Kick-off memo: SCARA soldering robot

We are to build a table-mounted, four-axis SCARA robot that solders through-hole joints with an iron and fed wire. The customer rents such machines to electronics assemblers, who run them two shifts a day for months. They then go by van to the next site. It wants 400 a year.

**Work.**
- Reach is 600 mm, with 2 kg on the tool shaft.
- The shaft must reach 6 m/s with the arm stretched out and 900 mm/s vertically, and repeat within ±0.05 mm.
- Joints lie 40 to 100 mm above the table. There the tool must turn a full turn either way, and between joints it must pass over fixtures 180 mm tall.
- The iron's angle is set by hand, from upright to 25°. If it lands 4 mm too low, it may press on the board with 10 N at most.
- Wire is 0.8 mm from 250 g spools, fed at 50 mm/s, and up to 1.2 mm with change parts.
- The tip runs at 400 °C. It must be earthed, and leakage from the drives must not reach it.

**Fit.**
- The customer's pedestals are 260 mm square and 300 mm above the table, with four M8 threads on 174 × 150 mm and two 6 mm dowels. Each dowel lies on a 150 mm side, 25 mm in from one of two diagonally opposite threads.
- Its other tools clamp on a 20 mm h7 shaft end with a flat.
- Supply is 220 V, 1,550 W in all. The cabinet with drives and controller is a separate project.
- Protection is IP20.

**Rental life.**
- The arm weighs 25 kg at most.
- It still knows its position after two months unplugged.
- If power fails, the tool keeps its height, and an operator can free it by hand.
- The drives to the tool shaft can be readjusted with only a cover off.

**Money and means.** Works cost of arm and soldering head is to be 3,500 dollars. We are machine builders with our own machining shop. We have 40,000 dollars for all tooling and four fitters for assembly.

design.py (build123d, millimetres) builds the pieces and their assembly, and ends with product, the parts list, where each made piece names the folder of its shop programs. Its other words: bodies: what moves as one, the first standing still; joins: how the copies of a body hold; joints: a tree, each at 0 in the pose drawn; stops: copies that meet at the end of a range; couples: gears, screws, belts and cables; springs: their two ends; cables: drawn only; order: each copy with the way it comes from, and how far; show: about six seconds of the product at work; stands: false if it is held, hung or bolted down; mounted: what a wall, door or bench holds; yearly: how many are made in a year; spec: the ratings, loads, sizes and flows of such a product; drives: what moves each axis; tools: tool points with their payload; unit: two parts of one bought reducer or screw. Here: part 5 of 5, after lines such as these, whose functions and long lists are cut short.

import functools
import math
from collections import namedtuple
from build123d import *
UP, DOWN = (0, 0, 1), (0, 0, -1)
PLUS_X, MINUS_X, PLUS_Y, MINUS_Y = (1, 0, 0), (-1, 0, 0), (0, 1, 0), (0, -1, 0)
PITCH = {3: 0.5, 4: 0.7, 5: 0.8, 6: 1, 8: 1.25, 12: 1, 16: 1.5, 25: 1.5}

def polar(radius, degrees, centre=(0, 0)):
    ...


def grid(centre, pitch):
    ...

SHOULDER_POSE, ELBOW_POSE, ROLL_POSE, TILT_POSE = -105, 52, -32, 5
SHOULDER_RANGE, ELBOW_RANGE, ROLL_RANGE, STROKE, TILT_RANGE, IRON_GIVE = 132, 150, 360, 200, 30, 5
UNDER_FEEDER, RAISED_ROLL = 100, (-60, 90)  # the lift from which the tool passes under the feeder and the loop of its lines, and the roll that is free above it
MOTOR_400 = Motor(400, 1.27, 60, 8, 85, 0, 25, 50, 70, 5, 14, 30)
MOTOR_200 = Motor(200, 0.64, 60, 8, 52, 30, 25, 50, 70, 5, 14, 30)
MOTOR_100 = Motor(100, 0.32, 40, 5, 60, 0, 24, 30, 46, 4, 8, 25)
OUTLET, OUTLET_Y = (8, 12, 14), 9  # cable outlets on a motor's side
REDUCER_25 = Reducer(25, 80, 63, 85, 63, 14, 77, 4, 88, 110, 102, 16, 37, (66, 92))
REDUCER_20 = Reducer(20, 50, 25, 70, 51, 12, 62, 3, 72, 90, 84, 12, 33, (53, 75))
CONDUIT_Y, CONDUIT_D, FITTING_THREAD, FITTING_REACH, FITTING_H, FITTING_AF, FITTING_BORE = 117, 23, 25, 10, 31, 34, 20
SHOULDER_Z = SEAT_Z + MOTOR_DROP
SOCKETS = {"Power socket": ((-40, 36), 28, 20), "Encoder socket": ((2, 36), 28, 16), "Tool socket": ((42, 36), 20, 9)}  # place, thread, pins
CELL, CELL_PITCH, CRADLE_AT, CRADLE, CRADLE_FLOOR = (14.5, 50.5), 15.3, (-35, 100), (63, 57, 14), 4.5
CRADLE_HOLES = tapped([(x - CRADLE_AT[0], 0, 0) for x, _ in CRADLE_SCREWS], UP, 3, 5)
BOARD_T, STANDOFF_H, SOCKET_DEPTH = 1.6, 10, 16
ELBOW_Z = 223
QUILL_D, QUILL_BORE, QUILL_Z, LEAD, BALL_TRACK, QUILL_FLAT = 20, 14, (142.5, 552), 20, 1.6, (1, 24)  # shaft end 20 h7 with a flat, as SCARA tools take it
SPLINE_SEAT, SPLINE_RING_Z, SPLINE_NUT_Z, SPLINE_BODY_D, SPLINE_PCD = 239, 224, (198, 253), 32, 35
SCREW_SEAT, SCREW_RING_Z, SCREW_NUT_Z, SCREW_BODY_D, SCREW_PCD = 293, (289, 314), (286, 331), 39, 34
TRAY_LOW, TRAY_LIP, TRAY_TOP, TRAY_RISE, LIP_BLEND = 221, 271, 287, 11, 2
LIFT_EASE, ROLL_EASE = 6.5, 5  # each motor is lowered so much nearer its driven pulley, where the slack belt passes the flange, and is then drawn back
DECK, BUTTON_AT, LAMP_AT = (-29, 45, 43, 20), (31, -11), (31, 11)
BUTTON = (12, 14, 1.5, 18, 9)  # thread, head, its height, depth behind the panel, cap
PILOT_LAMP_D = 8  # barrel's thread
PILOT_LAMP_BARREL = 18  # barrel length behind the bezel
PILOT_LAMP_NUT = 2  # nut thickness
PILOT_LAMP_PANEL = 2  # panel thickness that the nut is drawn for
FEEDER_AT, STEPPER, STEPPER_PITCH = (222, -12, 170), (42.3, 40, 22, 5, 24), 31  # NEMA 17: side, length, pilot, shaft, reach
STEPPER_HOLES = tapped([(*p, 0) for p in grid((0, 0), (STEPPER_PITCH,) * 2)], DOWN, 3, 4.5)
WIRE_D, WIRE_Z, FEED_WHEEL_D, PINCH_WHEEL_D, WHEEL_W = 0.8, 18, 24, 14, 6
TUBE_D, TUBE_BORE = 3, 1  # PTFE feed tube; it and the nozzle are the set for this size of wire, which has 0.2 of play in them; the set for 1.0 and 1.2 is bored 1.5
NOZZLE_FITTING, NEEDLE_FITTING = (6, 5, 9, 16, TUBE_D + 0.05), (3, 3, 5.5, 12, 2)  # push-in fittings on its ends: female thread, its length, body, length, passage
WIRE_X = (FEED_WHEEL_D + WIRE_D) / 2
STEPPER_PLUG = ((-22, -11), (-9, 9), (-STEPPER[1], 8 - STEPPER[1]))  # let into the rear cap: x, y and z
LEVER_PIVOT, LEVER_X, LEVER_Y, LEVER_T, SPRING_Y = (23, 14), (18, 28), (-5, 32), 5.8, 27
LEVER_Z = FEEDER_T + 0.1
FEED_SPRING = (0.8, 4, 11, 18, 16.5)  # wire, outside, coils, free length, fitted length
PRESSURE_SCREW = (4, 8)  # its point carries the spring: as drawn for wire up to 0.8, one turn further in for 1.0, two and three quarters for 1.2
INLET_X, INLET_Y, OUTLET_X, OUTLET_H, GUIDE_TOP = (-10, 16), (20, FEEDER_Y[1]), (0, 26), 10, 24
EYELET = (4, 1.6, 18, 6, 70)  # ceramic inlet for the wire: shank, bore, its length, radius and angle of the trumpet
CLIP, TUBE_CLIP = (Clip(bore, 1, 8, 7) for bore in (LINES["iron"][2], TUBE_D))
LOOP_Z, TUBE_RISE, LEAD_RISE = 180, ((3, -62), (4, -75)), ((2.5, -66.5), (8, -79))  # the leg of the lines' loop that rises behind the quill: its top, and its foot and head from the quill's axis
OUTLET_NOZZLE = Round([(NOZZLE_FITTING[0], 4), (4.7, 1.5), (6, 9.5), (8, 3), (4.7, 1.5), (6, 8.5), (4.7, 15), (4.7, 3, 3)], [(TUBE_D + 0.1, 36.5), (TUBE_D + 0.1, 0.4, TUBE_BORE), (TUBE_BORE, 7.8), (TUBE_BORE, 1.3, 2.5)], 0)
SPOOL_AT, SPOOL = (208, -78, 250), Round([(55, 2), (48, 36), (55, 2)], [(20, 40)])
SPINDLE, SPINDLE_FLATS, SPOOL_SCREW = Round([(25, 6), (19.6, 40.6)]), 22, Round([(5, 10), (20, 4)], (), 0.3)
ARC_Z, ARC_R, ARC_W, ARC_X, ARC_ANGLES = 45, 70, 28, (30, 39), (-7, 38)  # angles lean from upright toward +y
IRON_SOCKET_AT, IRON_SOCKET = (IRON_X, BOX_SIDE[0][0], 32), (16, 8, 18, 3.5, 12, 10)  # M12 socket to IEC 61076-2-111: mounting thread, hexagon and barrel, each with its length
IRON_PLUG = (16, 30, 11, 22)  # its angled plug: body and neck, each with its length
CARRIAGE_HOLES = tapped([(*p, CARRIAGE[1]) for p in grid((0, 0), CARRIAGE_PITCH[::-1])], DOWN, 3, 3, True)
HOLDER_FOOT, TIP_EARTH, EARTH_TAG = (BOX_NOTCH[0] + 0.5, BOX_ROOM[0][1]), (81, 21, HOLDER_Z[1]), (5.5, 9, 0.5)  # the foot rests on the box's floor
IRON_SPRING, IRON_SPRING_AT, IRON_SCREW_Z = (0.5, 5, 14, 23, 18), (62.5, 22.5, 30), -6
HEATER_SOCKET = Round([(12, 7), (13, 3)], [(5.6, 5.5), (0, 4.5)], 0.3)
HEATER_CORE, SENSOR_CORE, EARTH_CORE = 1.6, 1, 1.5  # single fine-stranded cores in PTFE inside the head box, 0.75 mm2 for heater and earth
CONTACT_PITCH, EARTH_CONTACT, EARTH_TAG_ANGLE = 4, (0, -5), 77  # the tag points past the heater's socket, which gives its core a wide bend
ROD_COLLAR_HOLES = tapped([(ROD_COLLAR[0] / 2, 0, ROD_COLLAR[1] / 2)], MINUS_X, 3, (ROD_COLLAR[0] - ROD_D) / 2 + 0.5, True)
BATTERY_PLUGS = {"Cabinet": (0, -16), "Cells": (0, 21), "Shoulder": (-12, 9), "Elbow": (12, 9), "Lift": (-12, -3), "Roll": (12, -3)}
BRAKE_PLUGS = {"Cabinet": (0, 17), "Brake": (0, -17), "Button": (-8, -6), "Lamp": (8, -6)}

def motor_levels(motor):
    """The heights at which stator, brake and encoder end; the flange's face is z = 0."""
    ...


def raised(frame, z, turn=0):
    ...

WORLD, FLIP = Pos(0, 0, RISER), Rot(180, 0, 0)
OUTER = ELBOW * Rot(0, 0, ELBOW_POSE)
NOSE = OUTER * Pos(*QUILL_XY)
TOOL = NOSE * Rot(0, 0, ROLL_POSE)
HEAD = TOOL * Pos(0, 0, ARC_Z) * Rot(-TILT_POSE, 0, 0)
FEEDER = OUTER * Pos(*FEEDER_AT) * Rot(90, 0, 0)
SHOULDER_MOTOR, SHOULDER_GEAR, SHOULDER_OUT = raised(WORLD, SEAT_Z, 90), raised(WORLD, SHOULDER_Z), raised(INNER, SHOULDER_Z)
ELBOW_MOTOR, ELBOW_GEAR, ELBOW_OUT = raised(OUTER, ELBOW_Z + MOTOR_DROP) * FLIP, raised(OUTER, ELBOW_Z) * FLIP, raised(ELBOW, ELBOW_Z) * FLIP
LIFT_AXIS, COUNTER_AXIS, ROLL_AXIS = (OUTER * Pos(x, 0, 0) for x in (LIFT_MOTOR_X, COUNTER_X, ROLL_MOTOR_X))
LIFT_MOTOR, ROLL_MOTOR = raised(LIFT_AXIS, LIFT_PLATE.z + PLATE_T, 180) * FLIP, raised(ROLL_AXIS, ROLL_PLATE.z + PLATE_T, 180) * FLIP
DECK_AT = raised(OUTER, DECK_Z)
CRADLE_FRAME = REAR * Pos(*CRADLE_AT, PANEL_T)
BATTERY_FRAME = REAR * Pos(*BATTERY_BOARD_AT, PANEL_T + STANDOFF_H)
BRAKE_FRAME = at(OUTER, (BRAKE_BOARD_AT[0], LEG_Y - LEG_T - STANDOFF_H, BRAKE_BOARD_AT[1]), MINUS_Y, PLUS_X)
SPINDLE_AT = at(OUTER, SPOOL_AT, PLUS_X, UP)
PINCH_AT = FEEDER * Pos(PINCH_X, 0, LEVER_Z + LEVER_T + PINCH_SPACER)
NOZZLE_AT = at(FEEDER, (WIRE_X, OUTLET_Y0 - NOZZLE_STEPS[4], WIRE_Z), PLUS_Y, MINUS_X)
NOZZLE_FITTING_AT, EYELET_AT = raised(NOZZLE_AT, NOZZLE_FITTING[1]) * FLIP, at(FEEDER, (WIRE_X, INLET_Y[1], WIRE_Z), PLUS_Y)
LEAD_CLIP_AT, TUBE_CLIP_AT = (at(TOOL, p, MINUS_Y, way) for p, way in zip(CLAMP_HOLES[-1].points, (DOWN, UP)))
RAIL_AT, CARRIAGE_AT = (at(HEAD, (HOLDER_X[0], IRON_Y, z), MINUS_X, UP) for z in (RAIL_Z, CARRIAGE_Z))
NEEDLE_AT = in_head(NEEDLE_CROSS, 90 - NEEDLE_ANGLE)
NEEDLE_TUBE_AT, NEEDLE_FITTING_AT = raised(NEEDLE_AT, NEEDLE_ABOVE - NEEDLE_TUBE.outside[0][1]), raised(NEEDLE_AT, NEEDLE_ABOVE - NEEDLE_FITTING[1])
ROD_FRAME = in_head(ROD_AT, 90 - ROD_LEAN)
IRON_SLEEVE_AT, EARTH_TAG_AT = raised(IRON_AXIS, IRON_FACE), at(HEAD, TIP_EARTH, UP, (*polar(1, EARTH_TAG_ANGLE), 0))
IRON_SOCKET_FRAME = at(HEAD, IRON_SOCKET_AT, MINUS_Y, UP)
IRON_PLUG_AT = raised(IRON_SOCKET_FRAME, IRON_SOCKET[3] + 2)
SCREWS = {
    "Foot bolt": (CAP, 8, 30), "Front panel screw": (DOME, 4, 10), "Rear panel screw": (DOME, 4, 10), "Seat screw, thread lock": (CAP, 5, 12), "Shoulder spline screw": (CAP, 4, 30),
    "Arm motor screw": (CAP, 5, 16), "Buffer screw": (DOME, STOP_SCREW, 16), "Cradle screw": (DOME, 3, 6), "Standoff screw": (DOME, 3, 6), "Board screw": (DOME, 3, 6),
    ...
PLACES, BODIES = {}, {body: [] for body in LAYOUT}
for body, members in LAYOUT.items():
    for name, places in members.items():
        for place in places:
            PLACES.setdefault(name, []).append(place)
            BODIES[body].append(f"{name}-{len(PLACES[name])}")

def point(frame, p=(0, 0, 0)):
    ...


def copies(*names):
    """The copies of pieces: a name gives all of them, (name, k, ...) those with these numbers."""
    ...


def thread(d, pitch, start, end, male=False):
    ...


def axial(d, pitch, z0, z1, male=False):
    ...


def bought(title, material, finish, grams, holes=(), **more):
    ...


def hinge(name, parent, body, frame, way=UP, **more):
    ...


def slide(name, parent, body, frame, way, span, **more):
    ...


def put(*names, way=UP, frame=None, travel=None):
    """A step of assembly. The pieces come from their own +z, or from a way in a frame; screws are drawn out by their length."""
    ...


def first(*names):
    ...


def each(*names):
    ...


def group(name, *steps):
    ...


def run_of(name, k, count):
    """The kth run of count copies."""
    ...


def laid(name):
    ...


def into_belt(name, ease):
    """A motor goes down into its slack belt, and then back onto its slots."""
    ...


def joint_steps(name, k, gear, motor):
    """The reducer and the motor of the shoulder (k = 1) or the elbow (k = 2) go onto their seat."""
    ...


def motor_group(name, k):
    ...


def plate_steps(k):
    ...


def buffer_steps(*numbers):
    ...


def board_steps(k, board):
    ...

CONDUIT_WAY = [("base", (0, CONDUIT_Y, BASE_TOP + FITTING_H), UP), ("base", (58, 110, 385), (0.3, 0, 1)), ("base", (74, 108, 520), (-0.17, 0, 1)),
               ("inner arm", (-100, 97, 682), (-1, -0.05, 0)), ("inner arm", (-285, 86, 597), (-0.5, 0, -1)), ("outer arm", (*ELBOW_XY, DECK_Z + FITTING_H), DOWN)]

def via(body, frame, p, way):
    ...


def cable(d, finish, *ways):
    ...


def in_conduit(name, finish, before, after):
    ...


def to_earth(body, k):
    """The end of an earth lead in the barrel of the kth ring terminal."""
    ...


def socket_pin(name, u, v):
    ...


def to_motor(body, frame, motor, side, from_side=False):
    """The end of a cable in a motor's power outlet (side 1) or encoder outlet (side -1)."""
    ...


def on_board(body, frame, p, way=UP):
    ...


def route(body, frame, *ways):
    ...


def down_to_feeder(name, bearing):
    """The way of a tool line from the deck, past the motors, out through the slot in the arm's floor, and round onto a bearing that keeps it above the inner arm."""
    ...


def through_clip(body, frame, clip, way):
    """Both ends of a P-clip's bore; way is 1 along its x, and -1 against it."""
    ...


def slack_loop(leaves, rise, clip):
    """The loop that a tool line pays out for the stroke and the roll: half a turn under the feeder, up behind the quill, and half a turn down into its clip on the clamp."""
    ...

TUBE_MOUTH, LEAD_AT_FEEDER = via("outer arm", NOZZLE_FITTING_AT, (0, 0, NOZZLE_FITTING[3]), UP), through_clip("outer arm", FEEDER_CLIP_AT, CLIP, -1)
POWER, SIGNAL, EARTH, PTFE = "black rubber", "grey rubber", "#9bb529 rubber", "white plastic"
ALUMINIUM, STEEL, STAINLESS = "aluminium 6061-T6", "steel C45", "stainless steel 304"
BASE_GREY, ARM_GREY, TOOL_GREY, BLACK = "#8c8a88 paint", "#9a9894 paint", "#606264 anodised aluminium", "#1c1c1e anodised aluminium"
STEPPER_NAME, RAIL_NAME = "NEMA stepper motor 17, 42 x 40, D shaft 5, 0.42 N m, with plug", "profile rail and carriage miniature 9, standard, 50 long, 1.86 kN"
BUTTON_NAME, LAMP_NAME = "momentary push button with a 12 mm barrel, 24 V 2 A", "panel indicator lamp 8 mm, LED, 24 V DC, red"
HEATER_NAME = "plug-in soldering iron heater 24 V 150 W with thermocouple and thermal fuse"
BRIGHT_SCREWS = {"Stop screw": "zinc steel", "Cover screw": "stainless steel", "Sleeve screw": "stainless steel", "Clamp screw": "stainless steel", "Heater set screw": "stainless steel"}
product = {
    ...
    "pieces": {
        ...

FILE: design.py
        "Cell cradle": bought("battery holder 4 x AA, separate leads, two M3 inserts", "ABS", "black plastic", 22, CRADLE_HOLES),
        "Cell": bought("lithium thionyl chloride primary cell ER14505, 3.6 V, 2.4 Ah", "steel", "purple plastic", 18),
        "Standoff": bought("hexagon standoff M3 x 10, female-female, 5.5 across flats, brass", "brass", "brass", 1.8, **axial(3, 0.5, 0, STANDOFF_H)),
        "Earth terminal": bought("ring terminal for an M4 earth stud, 1.5 mm2", "copper", "tin", 0.8),
        "Earth washer": bought("toothed lock washer M4, DIN 6798 A, 4.3 x 8 x 0.5", "spring steel", "zinc steel", 0.1),
        **{name: bought(f"push-in fitting, straight, female M{d} for 3 mm tube" + ", bored through" * (passage > TUBE_D), "brass", "#58595b nickel", grams, **axial(d, PITCH[d], 0, reach))
           for name, (d, reach, _, _, passage), grams in (("Tube fitting", NOZZLE_FITTING, 5), ("Needle fitting", NEEDLE_FITTING, 1.4))},
        "Inlet eyelet": bought("ceramic wire guide tube with trumpet mouth, 4 x 1.6 x 18, polished alumina", "ceramic", "white ceramic", 2),
        "Spool thumb screw": bought("knurled thumb screw, low, M5 x 10, head 20 x 4, with a nylon patch", "steel", "zinc steel", 11, **axial(5, PITCH[5], 0, SPOOL_SCREW.outside[0][1], True)),
        "Solder spool": bought("spool of 0.8 mm solder wire, 250 g", "PS", "blue plastic", 270),
        "Solder wire": bought("flux-cored solder wire 0.8 mm", "tin", "tin", 0.3),
        "Release button": bought(BUTTON_NAME, STAINLESS, "stainless steel", 5, **axial(BUTTON[0], 0.75, 0, -12, True)),
        "Button cap": bought(BUTTON_NAME, STAINLESS, "stainless steel", 0.8),
        "Button nut": bought("thin panel nut M12x0.75, hexagon 14, 2 thick, brass", "brass", "nickel", 1, **axial(BUTTON[0], 0.75, 0, 2)),
        "Lamp": bought(LAMP_NAME, "brass, nickel-plated", "nickel", 4.1, **axial(PILOT_LAMP_D, 0.75, 0, -16, True)),
        "Lamp lens": bought(LAMP_NAME, "pc", "red plastic", 0.06), "Lamp leads": bought(LAMP_NAME, "copper in pvc", "black plastic", 0.42),
        "Lamp nut": bought(LAMP_NAME, "brass, nickel-plated", "nickel", 0.6, **axial(PILOT_LAMP_D, 0.75, -PILOT_LAMP_PANEL, -PILOT_LAMP_PANEL - PILOT_LAMP_NUT)),
        "Stepper": bought(STEPPER_NAME, "laminated steel", "black paint", 270, STEPPER_HOLES),
        "Stepper shaft": bought(STEPPER_NAME, "stainless steel 303", "ground steel", 9),
        "Stepper plug": bought(STEPPER_NAME, "pa66", "white plastic", 2),
        "Stepper tie screw": bought(STEPPER_NAME, "steel", "zinc steel", 0.4),
        "Lever pivot, thread lock": bought("shoulder screw 4 x 6, M3, 12.9", "alloy steel 12.9", "blackened steel", 1.7, **axial(3, 0.5, -1.5, -7, True)),
        "Pressure screw": bought(f"set screw M{PRESSURE_SCREW[0]} x {PRESSURE_SCREW[1]}, flat point, with a nylon patch", "steel", "blackened steel", 0.6,
                                 **axial(PRESSURE_SCREW[0], PITCH[PRESSURE_SCREW[0]], 0, -PRESSURE_SCREW[1], True)),
        "Iron rail": bought(RAIL_NAME, "bearing steel", "ground steel", 19),
        "Iron carriage": bought(RAIL_NAME, "bearing steel", "ground steel", 16, CARRIAGE_HOLES),
        "Heater": bought(HEATER_NAME, "ceramic", "white ceramic", 2), "Heater stem": bought(HEATER_NAME, STAINLESS, "stainless steel", 12),
        "Iron tip": bought("soldering tip, 1.2 mm cone, for a 4 mm heater: copper under 0.3 mm of iron, chromed, with a tinned point", "copper", "#4a4a4c nickel", 11),
        "Heater socket": bought("heater socket M12 x 1, 4 contacts, keyed, 24 V 8 A", "ceramic", "white ceramic", 3, **axial(12, PITCH[12], 0, HEATER_SOCKET.outside[0][1], True)),
        "Iron socket": bought("circular panel socket M12, L-coded, 4 pins and earth, 63 V, 16 A, mounting thread M16 x 1.5", "brass", "nickel", 16,
                              threads=[thread(IRON_SOCKET[0], PITCH[IRON_SOCKET[0]], (0, 0, 0), (0, 0, -IRON_SOCKET[1]), True), thread(IRON_SOCKET[4], 1, (0, 0, IRON_SOCKET[3]), (0, 0, IRON_SOCKET[3] + IRON_SOCKET[5]), True)]),
        "Iron plug": bought("angled cable plug M12, L-coded, 4 contacts and earth, 63 V, 16 A, metal body", "zinc alloy", "#58595b nickel", 30, **axial(IRON_SOCKET[4], 1, 0, IRON_SOCKET[5] - 2)),
        "Tip earth tag": bought("solder tag M3, tinned brass", "brass", "tin", 0.15),
        "Rod collar": bought("shaft collar 3 x 8 x 5, tapped M3", "steel", "blackened steel", 1.5, ROD_COLLAR_HOLES),
        "Hole plug": bought("silicone hole plug 13 mm, flat head 16, panel 3", "silicone", "black rubber", 0.6),
        **{name: bought(f"nylon P-clip {clip.bore} mm, {clip.width} wide, M3, black", "pa6", "black plastic", 0.4, flexible=True) for name, clip in (("Cable clip", CLIP), ("Tube clip", TUBE_CLIP))},
        "Clamp set screw": bought("set screw M4 x 8 with an insulating cone point", "steel", "blackened steel", 0.6, **axial(4, 0.7, 1.5, 8, True)),
        "Foot washer": {"bought": "ISO7089 M8", "finish": "blackened steel"}, "Plate washer": {"bought": "ISO7089 M4"},
        "Hub washer": bought("large or penny washer M5, 20 x 1.2, zinc steel", "steel", "zinc steel", 2.8),
        "Spool washer": bought("large or penny washer M5, 25 x 1.5, zinc steel", "steel", "zinc steel", 5.5),
        "Countershaft washer": bought("large or penny washer M3, 12 x 1, zinc steel", "steel", "zinc steel", 0.8),
        "Mount spacer": bought("aluminium round spacer M4 x 6, plain, outside 8", "aluminium 6061", BLACK, 0.6),
        "Pinch spacer": bought("steel spacer 3 x 5 x 2", "steel", "steel", 0.2),
        "Earth nut": {"bought": "ISO4032 M4"}, "Clinch nut": {"bought": "CLINCH M4"},
        "Thumb screw": bought("knurled screw M3 x 4, head 10", "steel", "#58595b stainless steel", 2.9, **axial(3, 0.5, 0, 4, True)),
        **{name: {"bought": f"{kind} M{d}x{length}", "finish": BRIGHT_SCREWS.get(name, "blackened steel")} for name, (kind, d, length) in SCREWS.items()},
    },
    "bodies": BODIES,
    "joins": [
        ["Shaft seal-1", "Reducer seat-1", "press"], ["Shaft seal-2", "Outer arm-1", "press"], *[[dowel, "Outer arm-1", "press"] for dowel in copies("Dowel")],
        *[[dowel, "Tilt arc-1", "press"] for dowel in copies("Post dowel")], ["Inlet eyelet-1", "Inlet guide-1", "glue"],
        *[[cell, "Cell cradle-1", "snap"] for cell in copies("Cell")], ["Hole plug-1", "Head box-1", "snap"],
        ["Top collar-1", "Quill-1", "clamp"], ["Lower collar-1", "Quill-1", "clamp"], ["Insulating bush-1", "Quill-1", "clamp"],
        ["Pinch wheel-1", "Pinch bearing outer-1", "glue"], ["Needle-1", "Needle tube-1", "solder"],  # retaining compound; silver braze
        *[[f"Hub washer-{k}", f"Generator hub-{k}", "glue"] for k in (1, 2)],  # sealing compound, which shuts the keyway against the grease
        ["Lamp lens-1", "Lamp-1", "glue"],
        *[[nut, f"Harness leg-{k // 2 + 1}", "press"] for k, nut in enumerate(copies("Clinch nut"))],
        *[[f"Conduit insert-{k}", f"Conduit fitting-{k}", "press"] for k in (1, 2)], ["Slot insert-1", "Outer arm-1", "press"],
        *[[inner, "Countershaft-1", "press"] for inner in copies("Countershaft bearing inner")],
    ],

    "joints": [
        hinge("shoulder", "base", "inner arm", raised(WORLD, SHOULDER_Z + 24), range=[-SHOULDER_RANGE - SHOULDER_POSE, SHOULDER_RANGE - SHOULDER_POSE]),
        hinge("elbow", "inner arm", "outer arm", raised(OUTER, ELBOW_Z - 21), range=[-ELBOW_RANGE - ELBOW_POSE, ELBOW_RANGE - ELBOW_POSE]),
        # With this tool on, the controller holds the roll within RAISED_ROLL of the arm's axis until the quill is down by UNDER_FEEDER; from there on the lines wind round the bare quill
        hinge("roll", "outer arm", "spline nut", raised(NOSE, SPLINE_SEAT), range=[-ROLL_RANGE - ROLL_POSE, ROLL_RANGE - ROLL_POSE], after={"lift": -UNDER_FEEDER}),
        slide("lift", "spline nut", "quill", raised(NOSE, SPLINE_RING_Z), UP, [-STROKE, 0]),
        hinge("shoulder rotor", "base", "shoulder rotor", SHOULDER_MOTOR),
        hinge("elbow rotor", "outer arm", "elbow rotor", ELBOW_MOTOR, DOWN),
        hinge("countershaft", "outer arm", "countershaft", raised(COUNTER_AXIS, TRAY_TOP)),
        hinge("roll rotor", "outer arm", "roll rotor", ROLL_MOTOR, DOWN),
        hinge("screw nut", "outer arm", "screw nut", raised(NOSE, SCREW_SEAT)),
        hinge("lift rotor", "outer arm", "lift rotor", LIFT_MOTOR, DOWN),
        # The tilt is set by hand and held by its two screws; the iron gives way against its spring when the tip lands
        hinge("tilt", "quill", "head", HEAD * Pos(ARC_X[1], 0, 0), MINUS_X, range=[-TILT_POSE, TILT_RANGE - TILT_POSE], holds_by=["Tilt screw-1", "Tilt arc-1"]),
        slide("iron", "head", "iron", CARRIAGE_AT, PLUS_X, [0, IRON_GIVE]),
        hinge("feed", "outer arm", "feed wheel", FEEDER),
        hinge("pinch lever", "outer arm", "pinch lever", FEEDER * Pos(*LEVER_PIVOT, LEVER_Z), range=[0, 7.5]),
        hinge("pinch wheel", "pinch lever", "pinch wheel", PINCH_AT),
        # The wire runs from the spool through the feeder and its tube to the needle; only the length between the wheels is a piece, and the spool isn't coupled to it
        slide("wire", "outer arm", "wire", FEEDER * Pos(WIRE_X, 0, WIRE_Z), MINUS_Y, [0, 60], comes_out=True),
        hinge("spool", "outer arm", "spool", SPINDLE_AT),
        slide("button", "outer arm", "button", DECK_AT * Pos(*BUTTON_AT), DOWN, [0, 1.5]),
    ],
    "couples": [
        {"follows": "shoulder rotor", "drive": "shoulder", "ratio": -REDUCER_25.ratio, "between": ["Shoulder wave generator-1", "Shoulder flexspline-1"], "unit": True},
        {"follows": "elbow rotor", "drive": "elbow", "ratio": REDUCER_20.ratio, "between": ["Elbow wave generator-1", "Elbow flexspline-1"], "unit": True},
        {"follows": "countershaft", "drive": "roll", "between": ["Countershaft pinion-1", "Roll pulley-1"], "belt": "Roll belt-1"},
        {"follows": "roll rotor", "drive": "countershaft", "between": ["Roll motor pulley-1", "Countershaft pulley-1"], "belt": "Roll motor belt-1"},
        # The screw nut also turns with the roll, turn for turn, so that the quill keeps its height; only its part of the lift is coupled here
        {"follows": "screw nut", "drive": "lift", "ratio": -360 / LEAD, "between": ["Screw nut-1", "Quill-1"], "unit": True},
        {"follows": "lift rotor", "drive": "screw nut", "between": ["Lift motor pulley-1", "Lift pulley-1"], "belt": "Lift belt-1"},
        {"follows": "wire", "drive": "feed", "between": ["Solder wire-1", "Feed wheel-1"], "friction": True},
        {"follows": "pinch wheel", "drive": "wire", "between": ["Pinch wheel-1", "Solder wire-1"], "friction": True},
    ],
    "stops": [
        {"joint": "iron", "at": 0, "between": ["Iron holder-1", "Head box-1"]}, {"joint": "iron", "at": IRON_GIVE, "between": ["Iron holder-1", "Iron stop screw-1"]},
        {"joint": "tilt", "at": -TILT_POSE, "between": ["Tilt screw-1", "Tilt arc-1"]}, {"joint": "tilt", "at": TILT_RANGE - TILT_POSE, "between": ["Tilt screw-2", "Tilt arc-1"]},
    ],
    "springs": [
        {"copy": "Iron spring-1", "from": ["iron", point(PLACES["Iron spring"][0])], "to": ["head", point(PLACES["Iron spring"][0], (0, 0, IRON_SPRING[4]))]},
        {"copy": "Pinch spring-1", "from": ["outer arm", point(PLACES["Pinch spring"][0])], "to": ["pinch lever", point(PLACES["Pinch spring"][0], (0, 0, FEED_SPRING[4]))]},
    ],
    # The speeds of the four axes are reached at the servo motors' top speed of 5000 rpm
    "drives": [
        {"joint": "shoulder", "by": ["Arm motor stator-1", "Arm motor rotor-1"], "rated": 63, "peak": 137, "speed": 375},
        {"joint": "elbow", "by": ["Arm motor stator-2", "Arm motor rotor-2"], "rated": 25, "peak": 56, "speed": 600},
        {"joint": "lift", "by": ["Lift motor stator-1", "Lift motor rotor-1"], "rated": 250, "peak": 500, "speed": 1100, "brake": True, "with": "roll"},
        {"joint": "roll", "by": ["Roll motor stator-1", "Roll motor rotor-1"], "rated": 4, "peak": 12, "speed": 2000},
        {"joint": "feed", "by": ["Stepper-1", "Stepper shaft-1"], "rated": 0.25, "peak": 0.4, "speed": 290},
    ],
    "tools": [{"on": "Quill-1", "at": point(TOOL, (0, 0, QUILL_Z[0])), "payload_kg": 2}],
    # Rails, all from the cabinet, which fuses each: three-phase 220 V from each of four servo drives, 24 V 0.5 A, backed by a battery, for the brake and the lamp, and earth, through the
    # power socket (12, 4 and 4 pins). The drives limit the currents to what the gearing bears, rated and peak: shoulder 2.3 and 5 A, elbow 1.5 and 3.3 A, lift 1.6 and 3.2 A, roll 1.1 and 3.3 A.
    # 24 V 6.3 A for the heater with its thermocouple pair, the tip's earth, and two phases of 1.5 A for the stepper, through the tool socket (9 pins).
    # The brake board feeds the brake from a dry contact in the cabinet or from the release button, and clamps the coil at 38 V, so that the brake closes fast.
    # The cabinet's emergency stop cuts the drives and opens that contact. A mains failure must open it too, or the battery would hold the brake open.
    # Each motor cable has an earth core; rear panel, base and outer arm have earth leads of their own.
    # The leads in the base have slack for the rear panel to come back 55 mm, still plugged in, when it is wired and when the cells are changed
    "cables": [
        cable(CONDUIT_D, "black rubber", *[via(body, WORLD, p, way) for body, p, way in CONDUIT_WAY]),
        cable(5, POWER, socket_pin("Power socket", 0, -7), *route("base", WORLD, ((-11, 87, 50), (0.3, -0.2, 1)), ((-27, 70, 77), (-1, -0.5, 0.1)), ((-50, 54, 50), (0.1, -0.1, -0.7)), ((-27, 42, 31), (0.8, -0.4, 0.1))),
              to_motor("base", SHOULDER_MOTOR, MOTOR_400, 1)),
        in_conduit("elbow power", POWER, [socket_pin("Power socket", -7, 0), via("base", WORLD, (-47, 88, 70), UP)],
                   [via("outer arm", OUTER, (33, -9, 362), (0.15, 0, -1)), to_motor("outer arm", ELBOW_MOTOR, MOTOR_400, 1)]),
        in_conduit("lift power", POWER, [socket_pin("Power socket", 0, 0), via("base", WORLD, (-40, 88, 70), UP), via("base", WORLD, (-16, 104, 120), (0.7, 0.8, 1))],
                   [via("outer arm", OUTER, (40, 9, 388), PLUS_X), to_motor("outer arm", LIFT_MOTOR, MOTOR_200, 1)]),
        in_conduit("roll power", POWER, [socket_pin("Power socket", 7, 0), via("base", WORLD, (-33, 88, 70), UP)], [to_motor("outer arm", ROLL_MOTOR, MOTOR_100, 1)]),
        in_conduit("brake", POWER, [socket_pin("Power socket", 0, 7), via("base", WORLD, (-40, 95, 70), UP)], [on_board("outer arm", BRAKE_FRAME, BRAKE_PLUGS["Cabinet"], DOWN)]),
        cable(2.5, EARTH, socket_pin("Power socket", 6, 7), *route("base", WORLD, ((-25, 105, 52), (1, 0, 0.8)), ((-16, 119, 61), (-0.1, 1, 0))), to_earth("base", 1)),
        cable(2.5, EARTH, socket_pin("Power socket", -6, -7), *route("base", WORLD, ((-58, 80, 50), UP), ((-60, 64, 84), MINUS_Y), ((-56, 48, 40), DOWN)), to_earth("base", 2)),
        in_conduit("earth", EARTH, [socket_pin("Power socket", -6, 7), via("base", WORLD, (-46, 95, 70), UP)], [to_earth("outer arm", 3)]),
        cable(6, SIGNAL, socket_pin("Encoder socket", 0, 0), via("base", WORLD, (19, 92, 60), (0.6, 0, 1)), on_board("base", BATTERY_FRAME, BATTERY_PLUGS["Cabinet"], DOWN)),
        cable(3, "red rubber", via("base", CRADLE_FRAME, (CRADLE[0] / 2, 21, 10), PLUS_X), via("base", BATTERY_FRAME, (-12, 21, 20), PLUS_X), on_board("base", BATTERY_FRAME, BATTERY_PLUGS["Cells"], DOWN)),
        cable(4, SIGNAL, on_board("base", BATTERY_FRAME, BATTERY_PLUGS["Shoulder"]), *route("base", WORLD, ((50, 66, 92), (0.9, -0.4, -0.9)), ((45, 72, 52), (-0.9, 0.5, -0.4)), ((19, 50, 12), (-0.6, -1, 0))),
              to_motor("base", SHOULDER_MOTOR, MOTOR_400, -1)),
        in_conduit("elbow encoder", SIGNAL, [on_board("base", BATTERY_FRAME, BATTERY_PLUGS["Elbow"]), via("base", WORLD, (28, 92, 112), MINUS_X)], [to_motor("outer arm", ELBOW_MOTOR, MOTOR_400, -1)]),
        in_conduit("lift encoder", SIGNAL, [on_board("base", BATTERY_FRAME, BATTERY_PLUGS["Lift"]), via("base", WORLD, (10, 92, 105), (-0.5, 0, 1))],
                   [via("outer arm", OUTER, (40, -6, 398), PLUS_X), to_motor("outer arm", LIFT_MOTOR, MOTOR_200, -1, True)]),
        in_conduit("roll encoder", SIGNAL, [on_board("base", BATTERY_FRAME, BATTERY_PLUGS["Roll"]), via("base", WORLD, (28, 92, 102), MINUS_X)], [to_motor("outer arm", ROLL_MOTOR, MOTOR_100, -1)]),
        cable(3, POWER, on_board("outer arm", BRAKE_FRAME, BRAKE_PLUGS["Brake"]), via("outer arm", OUTER, (30, 4, 371), PLUS_X), via("outer arm", LIFT_MOTOR, (MOTOR_200.side / 2 + OUTLET[0], -OUTLET_Y, motor_levels(MOTOR_200)[1] + OUTLET[2] / 2), MINUS_X)),
        cable(2.5, POWER, on_board("outer arm", BRAKE_FRAME, BRAKE_PLUGS["Button"]), via("outer arm", DECK_AT, (*BUTTON_AT, -BUTTON[3]), UP)),
        cable(2.5, POWER, on_board("outer arm", BRAKE_FRAME, BRAKE_PLUGS["Lamp"]), via("outer arm", DECK_AT, (*LAMP_AT, -PILOT_LAMP_BARREL - 15), UP)),
        in_conduit("stepper", POWER, [socket_pin("Tool socket", -3, 0), via("base", WORLD, (32, 85, 70), UP)],
                   [*down_to_feeder("stepper", 45), *route("outer arm", OUTER, ((176, -21, 213.5), (1, -0.15, -0.3)), ((193, -22.5, 192), DOWN), ((193, -2, FEEDER_AT[2]), PLUS_Y)),
                    via("outer arm", FEEDER, (STEPPER_PLUG[0][0], 0, sum(STEPPER_PLUG[2]) / 2), (0.7, 0, -1))]),
        # The iron's lead, and the feed tube from behind the quill on to the needle
        # The lead is laced to the tube along their loop, which has 50 mm to spare at the ends of stroke and roll together; the lacing isn't drawn
        in_conduit("iron", PTFE, [socket_pin("Tool socket", 3, 0), via("base", WORLD, (38, 85, 70), UP)],
                   [*down_to_feeder("iron", 25), *route("outer arm", OUTER, ((180, -26.3, 216), (1, 0, -0.15)), ((203, -33, 201), (0.55, -0.45, -1)), ((214, -39, 172), (0.5, -0.1, -1))),
                    *LEAD_AT_FEEDER, *slack_loop(LEAD_AT_FEEDER[1], LEAD_RISE, through_clip("quill", LEAD_CLIP_AT, CLIP, 1)),
                    *route("quill", TOOL, ((31, -26, 129), (0.55, -0.5, -0.65)), ((50, -35, 123), PLUS_X), ((69, -24, 119), (0.55, 0.6, -0.55))), via("head", IRON_PLUG_AT, (IRON_PLUG[3], 0, IRON_PLUG[1] - IRON_PLUG[0] / 2), MINUS_X)]),
        # In the head box the five cores run singly, each in a quarter turn that follows the iron's give on four diameters or more; the heater's pair takes the outer way
        *[cable(HEATER_CORE if u > 0 else SENSOR_CORE, PTFE, via("head", IRON_SOCKET_FRAME, (u, v, -IRON_SOCKET[1]), DOWN),
                via("iron", PLACES["Heater socket"][0], (-v, u, sum(step[1] for step in HEATER_SOCKET.outside)), DOWN)) for u, v in grid((0, 0), (CONTACT_PITCH,) * 2)],
        cable(EARTH_CORE, EARTH, via("head", IRON_SOCKET_FRAME, (*EARTH_CONTACT, -IRON_SOCKET[1]), DOWN), via("iron", EARTH_TAG_AT, (EARTH_TAG[1] - 1, 0, EARTH_TAG[2]), DOWN)),
        cable(TUBE_D, PTFE, via("outer arm", NOZZLE_AT, (0, 0, OUTLET_NOZZLE.inside[0][1]), DOWN), *slack_loop(TUBE_MOUTH, TUBE_RISE, through_clip("quill", TUBE_CLIP_AT, TUBE_CLIP, -1)),
              via("quill", TOOL, (46, -17, 81), (0.65, 0.1, -0.75)), *route("head", HEAD, ((116, 5, -6), (0.85, 0.35, -0.4)), ((140, 21, -31), (0.2, 0.4, -0.9))),
              via("iron", NEEDLE_FITTING_AT, (0, 0, NEEDLE_FITTING[3]), DOWN)),
        # The solder wire, from under the spool into the eyelet
        cable(WIRE_D, "tin", via("outer arm", OUTER, (FEEDER_AT[0] + WIRE_X, *polar(SPOOL.outside[1][0] / 2 + WIRE_D / 2, 180 + EYELET[4], SPOOL_AT[1:])), (0, *polar(1, EYELET[4] - 90))),
              via("outer arm", FEEDER, (WIRE_X, INLET_Y[1] + 6, WIRE_Z + 4.6), (0, *polar(1, -180 + EYELET[4]))), via("outer arm", EYELET_AT, (0, 0, 0), DOWN)),
    ],
    # Cables and tubes are laid into their slit inserts before the cover and the rear panel go on, but have no steps here
    "order": [
        first("Base"), *each(("Earth washer", 2), ("Earth terminal", 2), ("Earth screw", 2)),
        motor_group("Shoulder", 1),
        group("shoulder", first("Reducer seat"), *joint_steps("Shoulder", 1, SHOULDER_GEAR, SHOULDER_MOTOR)),
        put("@shoulder", travel=200), put("Seat screw, thread lock"), *buffer_steps(1, 2), put(("Conduit fitting", 1)), put(("Conduit insert", 1), way=DOWN, travel=20),
        motor_group("Elbow", 2),
        group("roll pulley", first("Roll pulley"), put(("Pulley flange", 1), way=DOWN), *each(run_of("Flange screw, thread lock", 0, 3), ("Pulley flange", 2), run_of("Flange screw, thread lock", 1, 3))),
        # Both bearings are pressed onto the bare countershaft, which stands on its shoulder in the press; their outer rings then slide into the cartridge
        group("countershaft bearings", first("Countershaft"), put(("Countershaft bearing outer", 1), ("Countershaft bearing inner", 1)), put("Bearing spacer"),
              put(("Countershaft bearing outer", 2), ("Countershaft bearing inner", 2)), *each(("Countershaft washer", 2), ("Countershaft screw, thread lock", 2))),
        # The three endless belts go round the countershaft on the bench, and the roll pulley into its belt; all are lowered into the arm together.
        # The lift's pulley and the two motors then go into the slack loops. The jack screws draw them taut, the countershaft's first; the belts are drawn taut throughout
        group("countershaft", first("Bearing cartridge"), put("@countershaft bearings", travel=80), put("Circlip"), put("Countershaft plate", way=DOWN, travel=80), put("Cartridge screw"),
              put("Countershaft key"), laid("Lift belt"),
              put("Countershaft pinion", way=DOWN), put("@roll pulley"), laid("Roll belt"), put("Countershaft pulley", way=DOWN), laid("Roll motor belt"),
              *each(("Countershaft washer", 1), ("Countershaft screw, thread lock", 1), run_of("Jack screw, thread lock", 0, 2))),
        group("roll motor", first("Roll motor stator", "Roll motor rotor", "Roll motor encoder"), put("Roll motor pulley", frame=ROLL_MOTOR), put(("Pulley set screw, thread lock", 1)),
              put("Roll motor plate", way=DOWN), *each("Roll motor screw", run_of("Jack screw, thread lock", 1, 2))),
        group("lift motor", first("Lift motor stator", "Lift motor rotor", "Lift motor brake", "Lift motor encoder"), put(("Motor key", 3)), put("Lift motor pulley", way=DOWN),
              put(("Pulley set screw, thread lock", 2)), put("Lift motor plate", way=DOWN), *each("Lift motor screw", run_of("Jack screw, thread lock", 2, 2))),
        group("screw nut", first("Screw nut", "Screw nut bearing"), put("Lift pulley", way=DOWN), put("Lift pulley screw, thread lock")),
        group("outer arm", first("Outer arm"), *joint_steps("Elbow", 2, ELBOW_GEAR, ELBOW_MOTOR), *buffer_steps(3), put("Slot insert"),
              put("Spline nut", "Spline nut bearing", travel=110), put("Spline bearing screw"), put("@countershaft"), put("Roll pulley screw, thread lock"),
              *plate_steps(0), into_belt("@roll motor", ROLL_EASE), *plate_steps(1), *each("Dowel", "Nut plate", "Nut plate screw", "@screw nut", "Screw bearing screw"),
              into_belt("@lift motor", LIFT_EASE), *plate_steps(2),
              put("Quill", way=DOWN, travel=420), put("Spool bracket", way=DOWN, travel=80), put("Bracket screw, thread lock"), *each("Spool spindle", "Spindle screw, thread lock")),
        group("arms", first("Inner arm"), *each(("Stop screw", 1, 2), ("Stop screw", 3, 4), "@outer arm", "Elbow output screw")),
        *each("@arms", "Shoulder output screw"),
        put("Lower collar", way=DOWN), put("Lower collar screw"), put("Nut sleeve", way=DOWN, travel=100), *each("Sleeve screw", "Top collar", "Top collar screw", "Collar set screw"),
        group("board leg", first(("Harness leg", 1)), put(("Clinch nut", 1, 2), travel=15), *board_steps(1, "Brake board")),
        group("earth leg", first(("Harness leg", 2)), put(("Clinch nut", 3, 4), travel=15), *each(("Earth screw", 3), ("Earth washer", 3), ("Earth terminal", 3), ("Earth nut", 2))),
        group("deck", first("Harness deck"), *each(("Conduit fitting", 2), "Fitting nut", ("Conduit insert", 2)), put("Release button", "Button cap"), put("Button nut"), put("Lamp", "Lamp lens", "Lamp leads"), put("Lamp nut", way=DOWN)),
        *each("@board leg", "@earth leg", "Leg screw, thread lock", "@deck", "Deck screw"), put("Cover", travel=290), put("Cover screw"),
        group("rear panel", first("Rear panel"), put(*SOCKETS, way=DOWN), put(*[f"{name} nut" for name in SOCKETS]),
              *each(("Earth screw", 1), ("Earth washer", 1), ("Earth terminal", 1), ("Earth nut", 1), "Cell cradle", "Cradle screw"), put("Cell", frame=CRADLE_FRAME), *board_steps(0, "Battery board")),
        put("@rear panel", way=PLUS_Y), *each("Rear panel screw", "Front panel", "Front panel screw"),
        put(("Foot washer", 1, 3), frame=WORLD, way=PLUS_X), put(("Foot washer", 2, 4), frame=WORLD, way=MINUS_X), put("Foot bolt"),
        group("feeder plate", first("Feeder plate"), put("Feeder mount"), *each("Feeder plate screw", "Mount spacer")),
        put("@feeder plate", way=DOWN, travel=60), put("Mount screw"), put("Stepper", "Stepper shaft", "Stepper plug", "Stepper tie screw", way=DOWN), put("Stepper screw"),
        group("inlet guide", first("Inlet guide"), put("Inlet eyelet")),
        put("Feed wheel"), put("Wheel set screw, thread lock"), put("@inlet guide", frame=FEEDER, travel=60), put("Inlet screw"), put("Pinch spring", travel=20),
        group("pinch wheel", first("Pinch wheel"), put("Pinch bearing outer", "Pinch bearing inner")),
        group("pinch lever", first("Pinch lever"), put("Pressure screw")),
        put("@pinch lever", frame=FEEDER, way=PLUS_X, travel=15), *each("Lever pivot, thread lock", "Pinch spacer"), put("@pinch wheel", frame=FEEDER), put("Pinch screw, thread lock"),
        put("Outlet guide", way=MINUS_Y), put("Outlet screw"), put("Outlet nozzle", way=DOWN), put("Tube fitting", travel=20), put("Solder wire", way=DOWN, travel=100),
        *each(("Cable clip", 1), "Feeder clip screw", "Solder spool", "Spool washer", "Spool thumb screw"),
        group("iron slide", first("Iron holder"), put("Iron rail", "Iron carriage"), *each("Rail screw", "Heater socket", "Tip earth tag", "Tip earth screw")),
        group("needle", first("Needle tube"), put("Needle", way=DOWN), put("Needle link", frame=NEEDLE_AT), *each("Needle screw", "Needle fitting", "Needle rod"), put("Thumb screw", travel=8)),
        group("head box", first("Head box"), put("Iron socket")),
        group("head", first("Head carrier"), put("@iron slide", frame=HEAD, way=PLUS_X), put("Carriage screw"), put("Iron spring"), put("@head box", frame=HEAD, way=PLUS_X),
              *each("Box screw", "Iron stop screw", "Hole plug"), put("Needle arm", way=DOWN), put("Needle arm screw"), put("Iron sleeve", way=DOWN), put("Iron set screw"),
              put("Heater", "Heater stem", way=DOWN, travel=130), put("Heater set screw"), put("Iron tip", way=DOWN), put("Iron nut", way=DOWN),
              put("@needle", frame=ROD_FRAME, way=DOWN, travel=20), *each("Rod set screw", "Rod collar", "Rod collar screw"),
              put("Tilt arc", way=MINUS_X), *each("Tilt screw", "Post dowel", "Tool clamp", "Post screw", ("Cable clip", 2), "Tube clip", "Clip screw")),
        put("Insulating bush", way=DOWN), put("@head", way=DOWN, travel=40), put("Clamp cap", way=PLUS_Y), *each("Clamp screw", "Clamp set screw", "Iron plug"),
    ],
    "show": [
        {"move": {"shoulder": 60, "elbow": -20, "roll": RAISED_ROLL[0] - ROLL_POSE}, "seconds": 1},
        {"move": {"lift": -110}, "seconds": 0.7},
        {"move": {"feed": -35, "iron": 2}, "seconds": 0.5},
        {"move": {"feed": 0, "iron": 0, "lift": -80}, "seconds": 0.4},
        {"move": {"shoulder": 110, "elbow": -85, "roll": RAISED_ROLL[1] - ROLL_POSE}, "seconds": 1.1},
        {"move": {"lift": -110}, "seconds": 0.4},
        {"move": {"feed": -35, "iron": 2}, "seconds": 0.5},
        {"move": {"feed": 0, "iron": 0, "roll": 0, "lift": -80}, "seconds": 0.6},
        {"move": {"shoulder": 0, "elbow": 0, "lift": 0}, "seconds": 1.1},
    ],
    "stands": False,
    "mounted": copies("Base", "Foot bolt"),
    "spec": {"grams": 21500, "volts": 220, "watts": 1550, "ip": 20, "hot": {"Iron tip-1": 400, "Heater-1": 450, "Heater stem-1": 330}},
}
